We sell writing instruments made in small numbers and want a wooden fountain pen with a removable cap.
It is for people who write every day and carry the pen in a shirt pocket.

1. Volume: 200 pens a year.
2. Capped, it is at most 155 mm long and, clip aside, 17 mm across. With a full cartridge it weighs at most 50 g.
3. With the cap off, at least 120 mm of pen is left to write with.
4. Wood shows on at least 60% of the capped length, and must not split in heated rooms. The trim stays bright under sweat and ink.
5. The cap can be secured on the pen while writing. If it turns, it comes off within three turns.
6. Tightening the cap by hand to 0.5 Nm, wherever it fastens, loosens nothing.
7. After two weeks capped, the pen writes at once. The nib touches nothing in the cap.
8. It takes the size 5 nib unit that we stock: 26.95 mm long behind the nib, thread M6.4 x 0.6 at the rear, body 6.85 mm, collar 7.25 x 2 mm, rim 7.57 x 0.5 mm. The nib stands 16 mm out of the rim.
9. It takes short international cartridges (38 x 7.3 mm) and converters up to 75 x 7.5 mm. Both have a neck of 5.6 mm or less over the first 8 mm, and seat 3 mm inside the unit's rear end. Refilling needs no tools.
10. The clip looks full and rounded, with no sheet edges. Lifting its end 1 mm for cloth takes 2 to 6 N; 10 N there leaves no set.

The maker is a small workshop with wood and metal lathes, a mill, presses and benches. It can call on the trade's usual suppliers for moulding, stamping, casting, forging, heat treatment, grinding, plating, anodising and laser work, and for stock bar, tube, sheet and timber.

## Design

**What the hand and the pocket do to the pen**

1. Two loads govern. A cap thread 9.7 mm across, tightened to 0.5 Nm, pulls with about T/(0.2d) = 0.5/(0.2 x 0.0097) = 260 N. The clip's 10 N acts at a pad 38.5 mm from its clamped root, so the root sees about 0.39 Nm.

**Wood that carries no thread and no press fit**

2. The wood is a skin of acacia, grain lengthwise, glued on drawn brass tubes. Solid wood with fittings pressed in is simpler. But 0.05 mm of interference on a 9.2 mm bore stretches it 0.5%; at a cross-grain stiffness near 1 GPa that is 5 MPa, about where hardwood splits. The tubes take the press fits instead.
3. The barrel's wood is 58 mm long, bored 10.5 mm over a 10.32 mm tube. It measures 12.9 mm in front, 13.8 mm in the middle and 12.3 mm behind, so its thinnest wall is 0.9 mm.
4. The cap's wood is 46 mm long and bored 11.2 mm, with a 12.5 mm counterbore only at its open end, where a brass band enters. Boring 12.5 mm right through would leave 0.25 mm at the 13 mm top. The stepped bore keeps 0.9 mm at both ends.

**One thread for closing and for stowing the cap**

5. The cap screws on. A snap that a hand can open gives perhaps 20 N to press a seal; the thread gives 260 N.
6. The thread has two starts 1.2 mm apart, so its lead is 2.4 mm. Over 5.2 mm of overlap that is 2.2 turns. A single start at the same pitch would need 4.3. Three starts at 0.8 mm would leave no crest, since the groove is itself 0.8 mm wide there. The lead's slope, 2.4/(π x 9.35) = 0.08, is below any likely friction, so the thread holds itself.
7. While writing, the cap screws onto the same thread at the tail. Pushing it over the 12.3 mm wood instead would need a cap about 16.3 mm across (12.5 mm clear, plus liner, tube, glue and wood), and would rub the finish each time. So one brass coupler serves at both ends of the barrel.

**Keeping the nib wet and untouched**

8. A black acetal insert holds the cap's thread, a 9.2 mm guide bore and a closed 8.2 mm chamber. Separate thread and inner cap would add a joint to seal. Acetal also keeps ink off the cap's bare brass.
9. The cap stops where a 45 degree cone in the insert meets the rounded lip of the grip; stop and seal are one contact. The band must therefore not land first: its mouth is 1.3 mm deep and the front trim ring's flange 1.0 mm, which leaves 0.3 mm.
10. Closing stretches the insert between thread and cone: 260 N on 18 mm² (10.38 mm outside, 9.2 mm inside) is 14 MPa, low for acetal. It also takes about 0.12 mm of the 0.3 mm above; whether the rest covers the tolerances is to be worked out; if not, the front trim ring's flange must be thinner.

**Fitting a nib unit inside a cap thread**

11. Three screwed joints nest here: nib unit in grip, grip in coupler, coupler in cap. An M8 x 0.5 stub on the grip leaves 0.45 mm over the nib thread at its relief, and 0.5 mm between the coupler's tapped hole and its outer thread root. M8.5 would leave the coupler 0.25 mm; M7.5, with the same relief depth, would leave the grip 0.2 mm.
12. The grip is 8.8 mm at most, so it passes the insert's 9.2 mm bore. Its waist is 8 mm.
13. The couplers are bored 7.6 mm for a 7.5 mm converter. From the cartridge's seat to the end cap's stub there are 76.5 mm, and the end cap is hollow for a longer, slim knob.

**A spring that looks solid**

14. Bent strip would spring well but shows its edges. The clip is investment cast in 420 stainless, about 1.25 mm thick along the arm, then hardened and ground underneath to a leaf of about 0.8 mm.
15. At the leaf's root, 27.5 mm from the pad, 10 N gives 275 Nmm. With I = 0.17 mm⁴ that is about 575 MPa in tension below and 720 MPa in compression on the crown, against a yield near 1200 MPa.
16. The clip's eye is clamped under the finial, and a key in the finial's notch stops it turning. The free shape puts the pad 0.5 mm into the wood, as preload.

**How 200 a year are made**

- Shells: dry the blank for heated rooms, drill it, glue in the tube, turn both together, sand and seal.
- Tubes: stock drawn C260 brass, parted off and reamed H7 for the press fits.
- Finial, end cap, grip, band, bright ring and trim rings: turned from C360 brass, polished, and plated with nickel and chrome; press seats stay unplated. The finial's notch is milled.
- Couplers: turned, tapped and threaded from C360, tumbled and blackened. A relief beside the thread gives the tool its run-out, and the trim ring hides it.
- Insert and black ring: turned from acetal rod; this volume does not justify a mould.
- Clip: cast, drilled and reamed, hardened, ground, tumbled and plated.
- Bought: nib unit and cartridge.

**Order of assembly**

1. Glue the tubes into the drilled blanks and turn the shells.
2. Put a trim ring on each coupler and press one into each end of the barrel, up to its shoulder.
3. Screw in the end cap.
4. Screw the nib unit into the grip, push on the cartridge, and screw the grip into the barrel.
5. Slide the black and bright rings onto the band, press in the insert, and glue this group into the cap, turned so that the grain lines up when the cap is closed.
6. Put the clip on the finial, key in notch, lift the pad onto the wood and press the finial home. Screw the finished cap onto the barrel.

**Check against the brief**

1. Volume: met; at 200 pens only the clip needs a mould, for its wax patterns.
2. Size and mass: met; 140 mm, 14.8 mm at the black ring, 45 g.
3. Writing length: met; 135 mm without the cap.
4. Wood: share met, 104 of 140 mm, or 74%. Splitting is open: the tube stops the wood from shrinking, so losing 3% of moisture, at about 0.2% each, strains it 0.6%, past the 0.5% that splits it. Blanks must be dried for heated rooms before gluing, then tested, as must the plating under wear, sweat and ink.
5. Cap: met; it screws onto the tail, and opens in 2.2 turns.
6. Tightening: not yet assured on the tail, and to be tested. On the nib end the pull closes within coupler and grip. On the tail it draws the coupler out of its tube: 260 N along the axis and 0.5 Nm/4.6 mm = 109 N round it make 282 N. The loosest fit, 0.02 mm, holds an estimated 350 N at a friction of 0.14, but only 250 N at 0.1, so the seat needs retaining compound or a tighter fit.
7. Nib: clearance met; 1.2 mm ahead of the tip, 1.15 mm beside it and nearly 0.6 mm at the shoulders. Starting after two weeks is to be tested.
8. Nib unit: met; the grip has its M6.4 x 0.6 thread, 7 mm of bore for the body and 7.35 x 2.2 mm for the collar.
9. Refills: met; 76.5 mm of length, and 7.6 mm of bore behind the 6.5 mm opening round the neck; the grip unscrews by hand.
10. Clip: shape met. An estimated 3.2 N a mm plus preload gives about 4.8 N at 1 mm; that and freedom from set are to be tested.

**Weak spots**

- Walls at the nested threads are 0.35 to 0.5 mm; a fall on the open pen could bend them.
- The stowed cap lands on a ring of the rear trim only 0.15 mm wide. 260 N on 5.2 mm² is 50 MPa, safe for brass but a place for the chrome to wear. That stays open; cutting the flange's edge radius from 0.6 to 0.3 mm would widen the ring to 0.45 mm.
- Opening a tight cap drags the grip the loosening way, so the grip must be screwed in snugly. How snugly is not yet known; if a hand can't reach it, the joint needs an O-ring.
- With two starts the cap closes in two positions, and the grain matches in one.

design.py (build123d, millimetres) builds the pieces and their assembly, and ends with product, the parts list, where each made piece names the folder of its shop programs. Its other words: bodies: what moves as one, the first standing still; joins: how the copies of a body hold; joints: a tree, each at 0 in the pose drawn; after: joints that move first; stops: copies that meet at the end of a range; order: each copy with the way it comes from, and how far; show: about six seconds of the product at work; stands: false if it is held, hung or bolted down; comes_out: pulls right out; limbs: a latch, tab or flap that bends as part of its piece; yearly: how many are made in a year; spec: the ratings, loads, sizes and flows of such a product; tolerances: datums, sizes and fits that matter, by piece.

FILE: design.py
"""Wooden fountain pen with a screw cap that posts on the tail."""
from math import cos, pi, radians, sqrt, tan

from build123d import *


EDGE = 0.1  # broken edges
LEAD_IN = 0.2  # chamfer on what is pressed in
PRESS, PLASTIC_PRESS = 0.05, 0.08  # interference of brass in brass, and of plastics; the seats are not plated
SLIP = 0.05  # play of the trapped rings
DRILL_POINT = 140

# Wooden shells, each turned on the drawn brass tube that is glued into its blank
CAP_L, CAP_TOP_D, CAP_MID_D, CAP_D = 46, 13, 14.2, 14.3
BARREL_L, BARREL_FRONT_D, BARREL_MID_D, BARREL_REAR_D = 58, 12.9, 13.8, 12.3
CAP_BORE, CAP_TUBE_D, CAP_TUBE_BORE = 11.2, 11, 10.3
BAND_SEAT_D, BAND_SEAT_L = 12.5, 9.5  # the cap's counterbore, where the band's sleeve backs the wood
BARREL_BORE, BARREL_TUBE_D, BARREL_TUBE_BORE = 10.5, 10.32, 9.2  # 13/32 inch tube
BARREL_SPIGOT_D = BARREL_TUBE_BORE + PRESS

# Finial
FINIAL_L, FINIAL_D, FINIAL_RIM_L, FINIAL_TOP_D, FINIAL_R = 4.5, 12.2, 0.2, 9.2, 1
FINIAL_SPIGOT_D, FINIAL_SPIGOT_L = CAP_TUBE_BORE + PRESS, 7
FINIAL_HOLE_D, FINIAL_HOLE_L = 9.35, 9.2  # room for the insert's closed end
NOTCH_W, NOTCH_L, NOTCH_FLOOR = 2, 1.1, 5.25  # under the clip's tail; it takes the eye's key

# Clip; the arm's rows: distance from the eye, width, then underside and crown above the pen's axis
EYE_D, EYE_T = CAP_TOP_D, 1  # it covers the wood's end grain
EYE_BORE, KEY_PLAY = 10.5, 0.15  # the reamed eye is piloted on the finial's spigot
NECK_W, NECK_TOP, NECK_BASE_W, NECK_BASE, ROOT_R = 2.6, 8.5, 6.6, 5.4, 2
PAD_AT, CROWN_RISE, ARM_SECTIONS = 39.5, 0.1, 25
PAD_PRELOAD = 0.5  # the arm springs about 3 N a mm; it is drawn free, its pad so far into the cap
ARM = [(-1.8, 0.8, 8, 8.5), (-0.5, 2.5, 7.7, 9), (4, 4.6, 8.75, 10.1), (12, 5.4, 9.6, 10.85), (24, 5.5, 9.85, 11.1),
       (32, 5.4, 9.6, 11), (35.5, 5.2, 8.6, 10.75), (PAD_AT, 4.5, CAP_D / 2 - PAD_PRELOAD, 10.1),
       (42.5, 2.5, 7.9, 9.5), (43.5, 0.6, 8.7, 9.1)]
BELLY = [(6, 9.2), (12, 10.05), (27, 10.35), (32, 9.6)]

# Centre band and its two rings
FLANGE_L, FLANGE_R, RING_W, BLACK_RING_D, BLACK_RING_R = 2.4, 0.3, 1.3, 14.8, 0.5
BAND_L, SLEEVE_D, BAND_BORE, MOUTH_D = 12.7, 12.4, 10.8, 13.2  # the mouth clears the barrel's wood

# Insert: the cap's thread, a guide for the grip, and a closed inner cap whose cone seals on the grip's lip
INSERT_L, INSERT_SPIGOT_L, INSERT_COLLAR_D, INSERT_COLLAR_L, INSERT_FUNNEL = 49.8, 8.5, 12.2, 1.5, 0.6
INSERT_THREAD_L, INSERT_NOSE_D, INSERT_NOSE_L, CHAMBER_D, CHAMBER_L = 6, 9.2, 9.5, 8.2, 48.5

# Cap thread, the same at nib and tail: right-handed, stub form
THREAD_D, THREAD_ROOT, PITCH, GROOVE_TIP, THREAD_ANGLE = 9.7, 9, 1.2, 0.4, 60
STARTS = 2
LEAD = PITCH * STARTS
THREAD_PLAY = 0.2  # on the diameter; pressing the insert into the band takes 0.07 of it
INSERT_BORE = THREAD_ROOT + THREAD_PLAY
FLANK_SHIFT = THREAD_PLAY / 2 * tan(radians(THREAD_ANGLE / 2))  # the play along the axis that a tight cap takes up

# Trim rings and couplers, measured outward from the barrel's ends
TRIM_L, TRIM_FLANGE_L, TRIM_STEP_D, TRIM_FLANGE_R, TRIM_STEP_R = 4, 1.3, 10.6, 0.6, 0.3
FRONT_TRIM_D, FRONT_FLANGE_L = 12.8, 1  # it stays clear of the band, so that the cap closes on the grip's lip
THREAD_END, COUPLER_END, LAND_D = 9.4, 10.5, 8.9
COUPLER_SPIGOT_L, COUPLER_BORE, TAPPED_L = 5.5, 7.6, 5.5  # the bore passes a 7.5 mm converter
SHOULDER_D, SHOULDER_L = THREAD_D, 0.8  # the coupler is pressed home on it, inside the trim ring

# End cap and grip, each with a fine thread on its stub
END_L, END_TIP_D, END_R = 15, 8, 1.2
END_HOLE_D, END_HOLE_L = 6.5, 16.5  # hollow for a converter's knob
STUB_D, STUB_PITCH, STUB_L, RELIEF_D, RELIEF_W = 8, 0.5, 3.5, 7.3, 1.1
GRIP_L, GRIP_D, GRIP_WAIST_D, GRIP_WAIST_AT, GRIP_LAND_L, GRIP_LIP_L, GRIP_R = 24.5, 8.8, 8, 17, 6, 1, 0.4
GRIP_BORE, GRIP_BORE_L, GRIP_MOUTH_D, GRIP_MOUTH_L = 7, 23.9, 7.35, 2.2  # for a size 5 nib housing
GRIP_TAIL_D, GRIP_TAIL_L = 6.5, 1.5  # clears the shoulder of a cartridge or converter

# Size 5 screw-in nib unit with an M6.4 x 0.6 housing
HOUSING_L, HOUSING_D, RIM_D, RIM_L, COLLAR_D, COLLAR_L = 26.95, 6.85, 7.57, 0.5, 7.25, 2
HOUSING_THREAD, HOUSING_PITCH, HOUSING_THREAD_L = 6.4, 0.6, 2.75
HOUSING_END_D, HOUSING_END_L, HOUSING_TAP_DRILL = 5.9, 0.5, 6
NIPPLE_D, NIPPLE_PROUD, INK_BORE, SOCKET_D, SOCKET_L = 2.4, 0.7, 1.4, 4.6, 3
FEED_D, FEED_IN, FEED_OUT, FEED_NOSE_L, CHANNEL_W, CHANNEL_DEPTH = 5, 22, 13, 7, 0.6, 0.8
FINS, FIN_PITCH, FIN_GAP, FIN_CORE_D = 20, 1, 0.4, 3.2
NIB_T, NIB_IN, NIB_OUT, NIB_SHANK_W, NIB_W, NIB_SHOULDER, NIB_FLARE_R = 0.3, 10, 16, 4.4, 6.4, 7.5, 4.2
NIB_ARC, NIB_TIP_D, SLIT_W, BREATHER_D = 120, 0.9, 0.1, 1
WEDGED = 0.05  # the housing's grip on the feed, and the cartridge's on the nipple

# Short international ink cartridge
CARTRIDGE_L, CARTRIDGE_D, CARTRIDGE_WALL = 38, 7.3, 0.8
CARTRIDGE_NECK_D, CARTRIDGE_NECK_L, CARTRIDGE_STEP_D, CARTRIDGE_STEP_END = 4.4, 3.2, 5.6, 8

# Places along the pen, from the barrel's front end
AXIS_Z = BLACK_RING_D / 2
EYE_X = -FLANGE_L - 2 * RING_W - CAP_L - EYE_T
INSERT_AT = BAND_L - INSERT_SPIGOT_L
INSERT_PHASE = PITCH / 2 + FLANK_SHIFT - INSERT_AT
LIP_X = -COUPLER_END - GRIP_L
SEAT_AT = -LIP_X - INSERT_AT - (INSERT_BORE - GRIP_D) / 2 - GRIP_R * (2 - sqrt(2))  # in the insert; a 45 degree cone touches the lip's radius
RIM_X = LIP_X - RIM_L
CARTRIDGE_X = RIM_X + HOUSING_L - SOCKET_L
STANDING = (Align.CENTER, Align.CENTER, Align.MIN)


def point_length(d):
    return d / 2 / tan(radians(DRILL_POINT / 2))


def thread_grooves(floor_d, mouth_d, start, end, phase=0):
    """Single turns of the cap thread's groove, from start to end; one passes z = phase on the +x side."""
    half = GROOVE_TIP / 2
    flare = half + abs(mouth_d - floor_d) / 2 * tan(radians(THREAD_ANGLE / 2))
    with BuildPart() as turn:
        with BuildLine() as path:
            Helix(LEAD, LEAD, floor_d / 2)
        with BuildSketch(Plane.XZ):
            Polygon((floor_d / 2, -half), (mouth_d / 2, -flare), (mouth_d / 2, flare), (floor_d / 2, half), align=None)
        sweep(path=path.line, is_frenet=True)
    first, last = (int((z - phase) // PITCH) for z in (start, end))
    return [Pos(Z=phase + k * PITCH) * turn.part for k in range(first - STARTS, last + 2)]


def stub():
    """Half outline of the threaded stub below z = 0, from its end to the shoulder."""
    r, relief = STUB_D / 2, RELIEF_D / 2
    return [(relief, -STUB_L), (r, r - relief - STUB_L), (r, -RELIEF_W), (relief, -RELIEF_W), (relief, 0)]


def make_shell(length, first_d, mid_d, last_d, bore):
    with BuildPart() as shell:
        with BuildSketch(Plane.XZ):
            with BuildLine():
                ThreePointArc((first_d / 2, 0), (mid_d / 2, length / 2), (last_d / 2, length))
                Polyline((last_d / 2, length), (bore / 2, length), (bore / 2, 0), (first_d / 2, 0))
            make_face()
        revolve(axis=Axis.Z)
    return shell.part


def make_cap_shell():
    with BuildPart() as shell:
        add(make_shell(CAP_L, CAP_TOP_D, CAP_MID_D, CAP_D, CAP_BORE))
        with Locations((0, 0, CAP_L)):
            Hole(BAND_SEAT_D / 2, BAND_SEAT_L)
    return shell.part


def make_barrel_shell():
    return make_shell(BARREL_L, BARREL_FRONT_D, BARREL_MID_D, BARREL_REAR_D, BARREL_BORE)


def make_tube(d, bore, length):
    with BuildPart() as tube:
        Cylinder(d / 2, length, align=STANDING)
        Hole(bore / 2)
    return tube.part


def make_cap_tube():
    return make_tube(CAP_TUBE_D, CAP_TUBE_BORE, CAP_L - BAND_SEAT_L)


def make_barrel_tube():
    return make_tube(BARREL_TUBE_D, BARREL_TUBE_BORE, BARREL_L)


def make_finial(notched=True):
    floor = FINIAL_SPIGOT_L - FINIAL_HOLE_L
    with BuildPart() as finial:
        with BuildSketch(Plane.XZ) as half:
            Polygon((0, -FINIAL_L), (FINIAL_TOP_D / 2, -FINIAL_L), (FINIAL_D / 2, -FINIAL_RIM_L), (FINIAL_D / 2, 0),
                    (FINIAL_SPIGOT_D / 2, 0), (FINIAL_SPIGOT_D / 2, FINIAL_SPIGOT_L), (FINIAL_HOLE_D / 2, FINIAL_SPIGOT_L),
                    (FINIAL_HOLE_D / 2, floor), (0, floor - point_length(FINIAL_HOLE_D)), align=None)
            fillet(half.vertices().group_by(Axis.Y)[0].sort_by(Axis.X)[-1], FINIAL_R)
            chamfer(half.vertices().group_by(Axis.Y)[-1].sort_by(Axis.X)[-1], LEAD_IN)
        revolve(axis=Axis.Z)
        if notched:
            with BuildSketch(Plane.ZX.offset(NOTCH_FLOOR)):
                SlotOverall(2 * NOTCH_L, NOTCH_W)
            extrude(amount=NOTCH_W, mode=Mode.SUBTRACT)
    return finial.part


def arm_sections():
    """Crowned sections along smooth rails through the arm's rows, closer together at its rounded ends."""
    back = Edge.make_spline([(x, width / 2, crown) for x, width, under, crown in ARM])
    belly = Edge.make_spline([(x, 0, under) for x, width, under, crown in ARM])
    root, tip, sections = ARM[0][0], ARM[-1][0], []
    for k in range(ARM_SECTIONS):
        x = root + (tip - root) * (1 - cos(pi * k / (ARM_SECTIONS - 1))) / 2
        top, bottom = (rail.intersect(Plane.YZ.offset(x))[0] for rail in (back, belly))
        side, arches = top.Z - 2 * top.Y * CROWN_RISE, []
        for y, peak in ((top.Y, top.Z), (-top.Y, bottom.Z)):
            pull = side + (peak - side) * 4 / 3
            arches.append(Edge.make_bezier((x, y, side), (x, y, pull), (x, -y, pull), (x, -y, side)))
        sections.append(Face(Wire(arches)))
    return sections


def make_clip(machined=True):
    """The arm runs along x, above the eye's centre; its pad presses on the cap, and the key behind its neck lies in the finial's notch."""
    foot = EYE_D / 2 + EDGE
    with BuildPart() as clip:
        loft(arm_sections())
        with BuildSketch(Plane.YZ):
            Circle(EYE_D / 2)
            Polygon((-NECK_BASE_W / 2, NECK_BASE), (NECK_BASE_W / 2, NECK_BASE), (NECK_W / 2, NECK_TOP), (-NECK_W / 2, NECK_TOP), align=None)
            if machined:
                Circle(EYE_BORE / 2, mode=Mode.SUBTRACT)
        extrude(amount=EYE_T)
        with BuildSketch(Plane.XZ):
            Polygon((EYE_T, foot), (EYE_T + ROOT_R, foot + ROOT_R), (EYE_T + ROOT_R, foot + ROOT_R + EYE_T / 2), (EYE_T, NECK_TOP), align=None)
            with Locations((EYE_T + ROOT_R, foot)):
                Circle(ROOT_R, mode=Mode.SUBTRACT)
        extrude(amount=NECK_W / 2, both=True)
        with BuildSketch(Plane.XY.offset(NOTCH_FLOOR + KEY_PLAY / 2)):
            SlotOverall(2 * NOTCH_L - KEY_PLAY, NOTCH_W - KEY_PLAY)
            split(bisect_by=Plane.YZ, keep=Keep.BOTTOM)
        extrude(amount=NECK_TOP - EYE_T / 2 - NOTCH_FLOOR)
        if machined:
            with BuildSketch(Plane.XZ):
                Polygon(*BELLY, (BELLY[-1][0], foot), (BELLY[0][0], foot), align=None)
            extrude(amount=EYE_D, both=True, mode=Mode.SUBTRACT)
    return clip.part


def make_band():
    with BuildPart() as band:
        Cylinder(CAP_D / 2, FLANGE_L, align=STANDING)
        fillet(band.edges().sort_by(Axis.Z)[0], FLANGE_R)
        Cylinder(SLEEVE_D / 2, BAND_L, align=STANDING)
        chamfer(band.edges().sort_by(Axis.Z)[-1], EDGE)
        with Locations(Rotation(180, 0, 0)):
            CounterBoreHole(BAND_BORE / 2, MOUTH_D / 2, TRIM_FLANGE_L)
    return band.part


def make_ring(d, radius):
    with BuildPart() as ring:
        Cylinder(d / 2, RING_W, align=STANDING)
        fillet(ring.edges().filter_by(GeomType.CIRCLE), radius)
        Hole((SLEEVE_D + SLIP) / 2)
    return ring.part


def make_bright_ring():
    return make_ring(CAP_D, EDGE)


def make_black_ring():
    return make_ring(BLACK_RING_D, BLACK_RING_R)


def make_insert(threaded=True):
    """Its spigot is pressed into the band up to the collar, and its body, knurled beside the chamber, into the cap tube."""
    spigot, collar, body, nose = (BAND_BORE + PLASTIC_PRESS) / 2, INSERT_COLLAR_D / 2, (CAP_TUBE_BORE + PLASTIC_PRESS) / 2, INSERT_NOSE_D / 2
    bore, chamber, body_at, nose_at = INSERT_BORE / 2, CHAMBER_D / 2, INSERT_SPIGOT_L + INSERT_COLLAR_L, INSERT_L - INSERT_NOSE_L
    with BuildPart() as insert:
        with BuildSketch(Plane.XZ):
            Polygon((bore + INSERT_FUNNEL, 0), (spigot - EDGE, 0), (spigot, LEAD_IN), (spigot, INSERT_SPIGOT_L), (collar, INSERT_SPIGOT_L),
                    (collar, body_at), (body, body_at), (body, nose_at - 1), (nose, nose_at), (nose, INSERT_L), (0, INSERT_L),
                    (0, CHAMBER_L), (chamber, CHAMBER_L), (chamber, SEAT_AT + bore - chamber), (bore, SEAT_AT), (bore, INSERT_FUNNEL), align=None)
        revolve(axis=Axis.Z)
        if threaded:
            for groove in thread_grooves(THREAD_D + THREAD_PLAY, THREAD_ROOT, 0, INSERT_THREAD_L, INSERT_PHASE):
                add(groove, mode=Mode.SUBTRACT)
    return insert.part


def make_trim_ring(d, flange_l):
    with BuildPart() as ring:
        Cylinder(d / 2, flange_l, align=STANDING)
        fillet(ring.edges().sort_by(Axis.Z)[-1], TRIM_FLANGE_R)
        Cylinder(TRIM_STEP_D / 2, TRIM_L, align=STANDING)
        fillet(ring.edges().sort_by(Axis.Z)[-1], TRIM_STEP_R)
        with Locations((0, 0, TRIM_L)):
            CounterBoreHole((BARREL_SPIGOT_D + SLIP) / 2, (SHOULDER_D + SLIP) / 2, TRIM_L - TRIM_FLANGE_L)
    return ring.part


def make_front_trim_ring():
    return make_trim_ring(FRONT_TRIM_D, FRONT_FLANGE_L)


def make_rear_trim_ring():
    return make_trim_ring(BARREL_REAR_D, TRIM_FLANGE_L)


def make_coupler(threaded=True):
    """The trim ring covers the thread's relief, and the shoulder clamps it on the tube's end."""
    with BuildPart() as coupler:
        with BuildSketch(Plane.XZ):
            Polygon((0, TRIM_FLANGE_L), (LAND_D / 2, TRIM_FLANGE_L), (LAND_D / 2, TRIM_L), (THREAD_D / 2, TRIM_L),
                    (THREAD_D / 2, THREAD_END - (THREAD_D - LAND_D) / 2), (LAND_D / 2, THREAD_END),
                    (LAND_D / 2, COUPLER_END), (0, COUPLER_END), align=None)
        revolve(axis=Axis.Z)
        if threaded:
            for groove in thread_grooves(THREAD_ROOT, THREAD_D + THREAD_PLAY, TRIM_L, THREAD_END):
                add(groove, mode=Mode.SUBTRACT)
        with Locations((0, 0, TRIM_FLANGE_L)):
            Cylinder(SHOULDER_D / 2, SHOULDER_L, align=STANDING)
        with Locations((0, 0, -COUPLER_SPIGOT_L)):
            Cylinder(BARREL_SPIGOT_D / 2, COUPLER_SPIGOT_L + TRIM_FLANGE_L, align=STANDING)
        chamfer(coupler.edges().sort_by(Axis.Z)[0], LEAD_IN)
        with Locations((0, 0, COUPLER_END)):
            CounterSinkHole(STUB_D / 2, STUB_D / 2 + EDGE, TAPPED_L, counter_sink_angle=90)
            Hole(COUPLER_BORE / 2)
    return coupler.part


def make_end_cap():
    floor = END_HOLE_L - STUB_L
    with BuildPart() as cap:
        with BuildSketch(Plane.XZ) as half:
            Polygon(*stub(), (LAND_D / 2, 0), (END_TIP_D / 2, END_L), (0, END_L),
                    (0, floor + point_length(END_HOLE_D)), (END_HOLE_D / 2, floor), (END_HOLE_D / 2, -STUB_L), align=None)
            fillet(half.vertices().group_by(Axis.Y)[-1].sort_by(Axis.X)[-1], END_R)
        revolve(axis=Axis.Z)
    return cap.part


def make_grip():
    waist, lip = (GRIP_WAIST_D / 2, GRIP_WAIST_AT), (GRIP_D / 2, GRIP_L - GRIP_LIP_L)
    with BuildPart() as grip:
        with BuildSketch(Plane.XZ) as half:
            with BuildLine():
                Polyline(lip, (GRIP_D / 2, GRIP_L), (0, GRIP_L), (0, -STUB_L), *stub(),
                         (GRIP_D / 2, 0), (GRIP_D / 2, GRIP_LAND_L), waist)
                TangentArc(waist, lip, tangent=(0, 1))
            make_face()
            fillet(half.vertices().group_by(Axis.Y)[-1].sort_by(Axis.X)[-1], GRIP_R)
        revolve(axis=Axis.Z)
        with Locations((0, 0, GRIP_L)):
            CounterBoreHole(HOUSING_THREAD / 2, GRIP_BORE / 2, GRIP_BORE_L)
            Hole(GRIP_MOUTH_D / 2, GRIP_MOUTH_L)
        with Locations((0, 0, -STUB_L)):
            Hole(GRIP_TAIL_D / 2, GRIP_TAIL_L)
    return grip.part


def make_nib():
    """z runs from the housing's rim toward the tip; the crown lies on +y."""
    tip = (NIB_TIP_D / 3, NIB_OUT - NIB_TIP_D / 2)
    with BuildPart() as nib:
        for z, r in ((-NIB_IN, FEED_D / 2), (0, FEED_D / 2), (NIB_SHOULDER, NIB_FLARE_R), (NIB_OUT, NIB_FLARE_R)):
            with BuildSketch(Plane.XY.offset(z)):
                with BuildLine():
                    under, back = (CenterArc((0, FEED_D / 2 - r), r + t, 90 - NIB_ARC / 2, NIB_ARC) for t in (0, NIB_T))
                    Line(under @ 0, back @ 0)
                    Line(under @ 1, back @ 1)
                make_face()
        loft(ruled=True)
        with BuildSketch(Plane.XZ):
            with BuildLine():
                Polyline((0, -NIB_IN), (NIB_SHANK_W / 2, -NIB_IN), (NIB_SHANK_W / 2, 0), (NIB_W / 2, NIB_SHOULDER))
                SagittaArc((NIB_W / 2, NIB_SHOULDER), tip, NIB_T)
                Line(tip, (0, tip[1]))
                mirror(about=Plane.YZ)
            make_face()
        extrude(amount=FEED_D, both=True, mode=Mode.INTERSECT)
        with Locations((0, FEED_D / 2, tip[1])):
            Sphere(NIB_TIP_D / 2)
        with BuildSketch(Plane.XZ):
            with Locations((0, NIB_SHOULDER)):
                Circle(BREATHER_D / 2)
                Rectangle(SLIT_W, NIB_OUT, align=(Align.CENTER, Align.MIN))
        extrude(amount=FEED_D, both=True, mode=Mode.SUBTRACT)
    return nib.part


def make_feed():
    r, nose = FEED_D / 2, FEED_OUT - FEED_NOSE_L
    with BuildPart() as feed:
        with BuildSketch(Plane.XY.offset(-FEED_IN)):
            Circle(r)
        extrude(amount=FEED_IN + FEED_OUT)
        with BuildSketch(Plane.YZ):
            Polygon((-FEED_D, nose - r), (r - CHANNEL_DEPTH / 2, FEED_OUT), (-FEED_D, FEED_OUT), align=None)
        extrude(amount=FEED_D, both=True, mode=Mode.SUBTRACT)
        with BuildSketch(*[Plane.XY.offset(nose - k * FIN_PITCH) for k in range(FINS)]):
            Circle(FEED_D)
            Circle(FIN_CORE_D / 2, mode=Mode.SUBTRACT)
        extrude(amount=-FIN_GAP, mode=Mode.SUBTRACT)
        with BuildSketch(Plane.YZ):
            Polygon((FEED_D, FEED_OUT), (r - CHANNEL_DEPTH / 4, FEED_OUT), (r - CHANNEL_DEPTH, nose),
                    (r - CHANNEL_DEPTH, INK_BORE - FEED_IN), (0, INK_BORE - FEED_IN), (0, -FEED_IN), (FEED_D, -FEED_IN), align=None)
        extrude(amount=CHANNEL_W / 2, both=True, mode=Mode.SUBTRACT)
    return feed.part

def make_housing():
    rear = -HOUSING_L
    with BuildPart() as housing:
        with BuildSketch(Plane.XZ):
            Polygon((0, 0), (RIM_D / 2, 0), (RIM_D / 2, -RIM_L), (COLLAR_D / 2, -RIM_L), (COLLAR_D / 2, -RIM_L - COLLAR_L),
                    (HOUSING_D / 2, -RIM_L - COLLAR_L), (HOUSING_D / 2, rear + HOUSING_THREAD_L),
                    (HOUSING_THREAD / 2, rear + HOUSING_THREAD_L), (HOUSING_THREAD / 2, rear + HOUSING_END_L),
                    (HOUSING_END_D / 2, rear + HOUSING_END_L), (HOUSING_END_D / 2, rear), (SOCKET_D / 2, rear),
                    (SOCKET_D / 2, rear + SOCKET_L), (NIPPLE_D / 2, rear + SOCKET_L), (NIPPLE_D / 2, rear - NIPPLE_PROUD),
                    (0, rear - NIPPLE_PROUD), align=None)
        revolve(axis=Axis.Z)
        CounterBoreHole(INK_BORE / 2, (FEED_D - WEDGED) / 2, FEED_IN)
        with BuildSketch():
            Circle(FEED_D / 2 + NIB_T)
            Rectangle(NIB_SHANK_W, FEED_D, align=(Align.CENTER, Align.MIN), mode=Mode.INTERSECT)
        extrude(amount=-NIB_IN, mode=Mode.SUBTRACT)
    return housing.part


def make_cartridge():
    mouth, inside = (NIPPLE_D - WEDGED) / 2, CARTRIDGE_D / 2 - CARTRIDGE_WALL
    with BuildPart() as cartridge:
        with BuildSketch(Plane.XZ):
            Polygon((mouth, 0), (CARTRIDGE_NECK_D / 2, 0), (CARTRIDGE_NECK_D / 2, CARTRIDGE_NECK_L),
                    (CARTRIDGE_STEP_D / 2, CARTRIDGE_NECK_L), (CARTRIDGE_STEP_D / 2, CARTRIDGE_STEP_END),
                    (CARTRIDGE_D / 2, CARTRIDGE_STEP_END), (CARTRIDGE_D / 2, CARTRIDGE_L), (0, CARTRIDGE_L),
                    (0, CARTRIDGE_L - CARTRIDGE_WALL), (inside, CARTRIDGE_L - CARTRIDGE_WALL),
                    (inside, CARTRIDGE_STEP_END + CARTRIDGE_WALL), (mouth, SOCKET_L + NIPPLE_PROUD), align=None)
        revolve(axis=Axis.Z)
    return cartridge.part


def rearward(x):
    """On the pen's axis, with the piece's z toward the tail and its y up."""
    return Location((x, 0, AXIS_Z), (0, 90, 90))


def forward(x):
    """On the pen's axis, with the piece's z toward the finial and its y up."""
    return Location((x, 0, AXIS_Z), (0, -90, -90))


if __name__ == "__main__":
    assembly = Compound(children=[
        rearward(0) * make_barrel_shell(),  # Barrel shell-1
        rearward(0) * make_barrel_tube(),  # Barrel tube-1
        forward(0) * make_front_trim_ring(),  # Front trim ring-1
        forward(0) * make_coupler(),  # Coupler-1
        rearward(BARREL_L) * make_rear_trim_ring(),  # Rear trim ring-1
        rearward(BARREL_L) * make_coupler(),  # Coupler-2
        rearward(BARREL_L + COUPLER_END) * make_end_cap(),  # End cap-1
        forward(-COUPLER_END) * make_grip(),  # Grip-1
        forward(RIM_X) * make_housing(),  # Nib housing-1
        forward(RIM_X) * make_feed(),  # Feed-1
        forward(RIM_X) * make_nib(),  # Nib-1
        rearward(CARTRIDGE_X) * make_cartridge(),  # Cartridge-1
        rearward(EYE_X + EYE_T) * make_cap_shell(),  # Cap shell-1
        rearward(EYE_X + EYE_T) * make_cap_tube(),  # Cap tube-1
        rearward(EYE_X) * make_finial(),  # Finial-1
        Location((EYE_X, 0, AXIS_Z)) * make_clip(),  # Clip-1
        forward(0) * make_band(),  # Centre band-1
        forward(-FLANGE_L) * make_black_ring(),  # Black ring-1
        forward(-FLANGE_L - RING_W) * make_bright_ring(),  # Bright ring-1
        forward(-INSERT_AT) * make_insert(),  # Insert-1
    ])

WOOD = {"material": "acacia", "finish": "#e8b440 wood"}
CHROMED = {"material": "brass C360", "finish": "chrome"}
BLACK = {"material": "acetal (POM)", "finish": "black plastic"}
TUBE = {"material": "brass C260", "finish": "brass"}
NIB_UNIT = "size 5 screw-in fountain pen nib unit, M6.4 x 0.6"
FRONT, REAR, ON_AXIS = [-1, 0, 0], [1, 0, 0], [0, 0, AXIS_Z]
NECK_ROOT = CAP_TOP_D / 2 + EDGE
CLIP_LIFT = 3  # 2 mm at the pad; the arm bends along its length, not about one line
CAP_FREE = 2.25 * 360
CAP_OFF = 26 * 360  # the thread lets go at CAP_FREE; from there the cap is pulled straight off the nib
GRIP_OFF = STUB_L / STUB_PITCH * 360  # the thread's end; the section is then pulled out with its cartridge


def thread(male, d, pitch, start, end):
    return {"male": male, "d": d, "pitch": pitch, "from": [0, 0, start], "to": [0, 0, end]}


def put(*copies, side, travel, **how):
    return {"put": list(copies), "from": side, "travel": travel, **how}


STUB_THREAD = thread(True, STUB_D, STUB_PITCH, -STUB_L, -RELIEF_W)

product = {
    "name": "Wooden fountain pen",
    "yearly": 200,
    "pieces": {
        "Barrel shell": {"folder": "barrel_shell", **WOOD},
        "Barrel tube": {"folder": "barrel_tube", **TUBE},
        "Front trim ring": {"folder": "front_trim_ring", **CHROMED},
        "Rear trim ring": {"folder": "rear_trim_ring", **CHROMED},
        "Coupler": {"folder": "coupler", "material": "brass C360", "finish": "blackened brass",
                    "threads": [thread(False, STUB_D, STUB_PITCH, COUPLER_END, COUPLER_END - TAPPED_L)]},
        "End cap": {"folder": "end_cap", **CHROMED, "threads": [STUB_THREAD]},
        "Grip": {"folder": "grip", **CHROMED,
                 "threads": [STUB_THREAD, thread(False, HOUSING_THREAD, HOUSING_PITCH, GRIP_L - GRIP_BORE_L, GRIP_TAIL_L - STUB_L)]},
        "Nib housing": {"bought": NIB_UNIT, "material": "ABS", "finish": "black plastic",
                        "threads": [thread(True, HOUSING_THREAD, HOUSING_PITCH, HOUSING_THREAD_L - HOUSING_L, HOUSING_END_L - HOUSING_L)]},
        "Feed": {"bought": NIB_UNIT, "material": "ABS", "finish": "black plastic"},
        "Nib": {"bought": NIB_UNIT, "material": "stainless steel 316", "finish": "stainless steel"},
        "Cartridge": {"bought": "short international ink cartridge 38 x 7.3", "material": "LDPE", "finish": "dark blue plastic", "grams": 1.4},
        "Cap shell": {"folder": "cap_shell", **WOOD},
        "Cap tube": {"folder": "cap_tube", **TUBE},
        "Finial": {"folder": "finial", **CHROMED},
        "Clip": {"folder": "clip", "material": "stainless steel 420", "finish": "chrome"},  # spring-tempered; no strip gives the full, pointed arm
        "Centre band": {"folder": "centre_band", **CHROMED},
        "Black ring": {"folder": "black_ring", **BLACK},
        "Bright ring": {"folder": "bright_ring", **CHROMED},
        "Insert": {"folder": "insert", **BLACK},
    },
    "bodies": {
        "barrel": ["Barrel shell-1", "Barrel tube-1", "Front trim ring-1", "Coupler-1", "Rear trim ring-1", "Coupler-2", "End cap-1"],
        "cap": ["Cap shell-1", "Cap tube-1", "Finial-1", "Clip-1", "Centre band-1", "Black ring-1", "Bright ring-1", "Insert-1"],
        "section": ["Grip-1", "Nib housing-1", "Feed-1", "Nib-1", "Cartridge-1"],
    },
    "joins": [
        ["Barrel tube-1", "Barrel shell-1", "glue"], ["Cap tube-1", "Cap shell-1", "glue"], ["Centre band-1", "Cap shell-1", "glue"],
        ["Coupler-1", "Barrel tube-1", "press"], ["Coupler-2", "Barrel tube-1", "press"],
        ["Finial-1", "Cap tube-1", "press"],  # pressed home, it clamps the clip's eye
        ["Insert-1", "Centre band-1", "press"], ["Insert-1", "Cap tube-1", "press"],
        ["Feed-1", "Nib housing-1", "press"],  # nib and feed come wedged in the housing together
        ["Cartridge-1", "Nib housing-1", "press"],  # its soft neck is pushed on and pulled off by hand
    ],
    "joints": [
        # The cap also screws onto Coupler-2, against the rear trim ring; only its joint at the nib is listed
        {"name": "uncap", "type": "screw", "on": "barrel", "moves": "cap", "at": ON_AXIS, "axis": FRONT,
         "pitch": LEAD, "range": [0, CAP_OFF], "comes_out": True},
        {"name": "refill", "type": "screw", "on": "barrel", "moves": "section", "at": ON_AXIS, "axis": FRONT,
         "pitch": STUB_PITCH, "range": [0, GRIP_OFF], "comes_out": True, "after": {"uncap": CAP_OFF}},
    ],
    "limbs": [{"name": "clip arm", "of": "Clip-1", "box": [[-FINIAL_L, -CAP_D / 2, NECK_ROOT], [CAP_L, CAP_D / 2, CAP_D]],
               "at": [EYE_X + EYE_T / 2, 0, AXIS_Z + NECK_ROOT], "axis": [0, -1, 0], "range": [0, CLIP_LIFT]}],
    "stops": [{"joint": "uncap", "at": 0, "between": ["Insert-1", "Grip-1"]},
              {"joint": "refill", "at": 0, "between": ["Grip-1", "Coupler-1"]}],
    "order": [
        {"put": ["Barrel shell-1"]},
        put("Barrel tube-1", side=FRONT, travel=BARREL_L + 2),  # each tube is glued in before its shell is turned
        {"group": "front end", "steps": [{"put": ["Coupler-1"]}, put("Front trim ring-1", side=REAR, travel=15)]},
        put("@front end", side=FRONT, travel=15),
        {"group": "tail", "steps": [{"put": ["Coupler-2"]}, put("Rear trim ring-1", side=FRONT, travel=15)]},
        put("@tail", side=REAR, travel=15),
        put("End cap-1", side=REAR, travel=10),
        {"group": "section", "steps": [{"put": ["Grip-1"]}, put("Nib housing-1", "Feed-1", "Nib-1", side=FRONT, travel=30),
                                       put("Cartridge-1", side=REAR, travel=10)]},
        put("@section", side=FRONT, travel=45),
        {"group": "band", "steps": [{"put": ["Centre band-1"]}, put("Black ring-1", side=FRONT, travel=12),
                                    put("Bright ring-1", side=FRONT, travel=12), put("Insert-1", side=FRONT, travel=10)]},
        {"group": "top", "steps": [{"put": ["Finial-1"]}, put("Clip-1", side=REAR, travel=10)]},
        {"group": "cap", "steps": [{"put": ["Cap shell-1"]}, put("Cap tube-1", side=REAR, travel=CAP_L + 2),
                                   put("@band", side=REAR, travel=INSERT_L + 2), put("@top", side=FRONT, travel=CAP_L)]},
        put("@cap", side=FRONT, travel=55, lead=LEAD, at=ON_AXIS),  # slid on, and screwed for the last 5 mm only
    ],
    "show": [{"move": {"clip arm": CLIP_LIFT}, "seconds": 0.5}, {"move": {"clip arm": 0}, "seconds": 0.5},
             {"move": {"uncap": CAP_FREE}, "seconds": 1}, {"move": {"uncap": CAP_OFF}, "seconds": 1.5},
             {"move": {"refill": GRIP_OFF}, "seconds": 1}, {"move": {"refill": 0}, "seconds": 1}, {"move": {"uncap": 0}, "seconds": 1.5}],
    "stands": False,  # held in the hand
    "tolerances": {  # the pressed spigots, in bores reamed H7
        "Coupler": {"features": [{"at": [0, BARREL_SPIGOT_D / 2, -COUPLER_SPIGOT_L / 2], "size": "h7"}]},
        "Finial": {"features": [{"at": [0, FINIAL_SPIGOT_D / 2, FINIAL_SPIGOT_L / 2], "size": "h7"}]},
    },
    "spec": {"size": [140, None, None], "grams": 45,
             "loads": [{"joint": "uncap", "newton_metres": 0.5},
                       {"on": "Clip-1", "newtons": 10, "way": [0, 0, 1], "at": [EYE_X + PAD_AT, 0, AXIS_Z + CAP_D / 2]}],
             # The ink is drawn by capillary action, and goes on from the breather hole along the slit to the tip
             "flows": [{"of": "ink", "bar": 0, "in": [CARTRIDGE_X + CARTRIDGE_STEP_END, 0, AXIS_Z],
                        "out": [RIM_X - NIB_SHOULDER, 0, AXIS_Z + FEED_D / 2], "bore": 0.3}]},
}
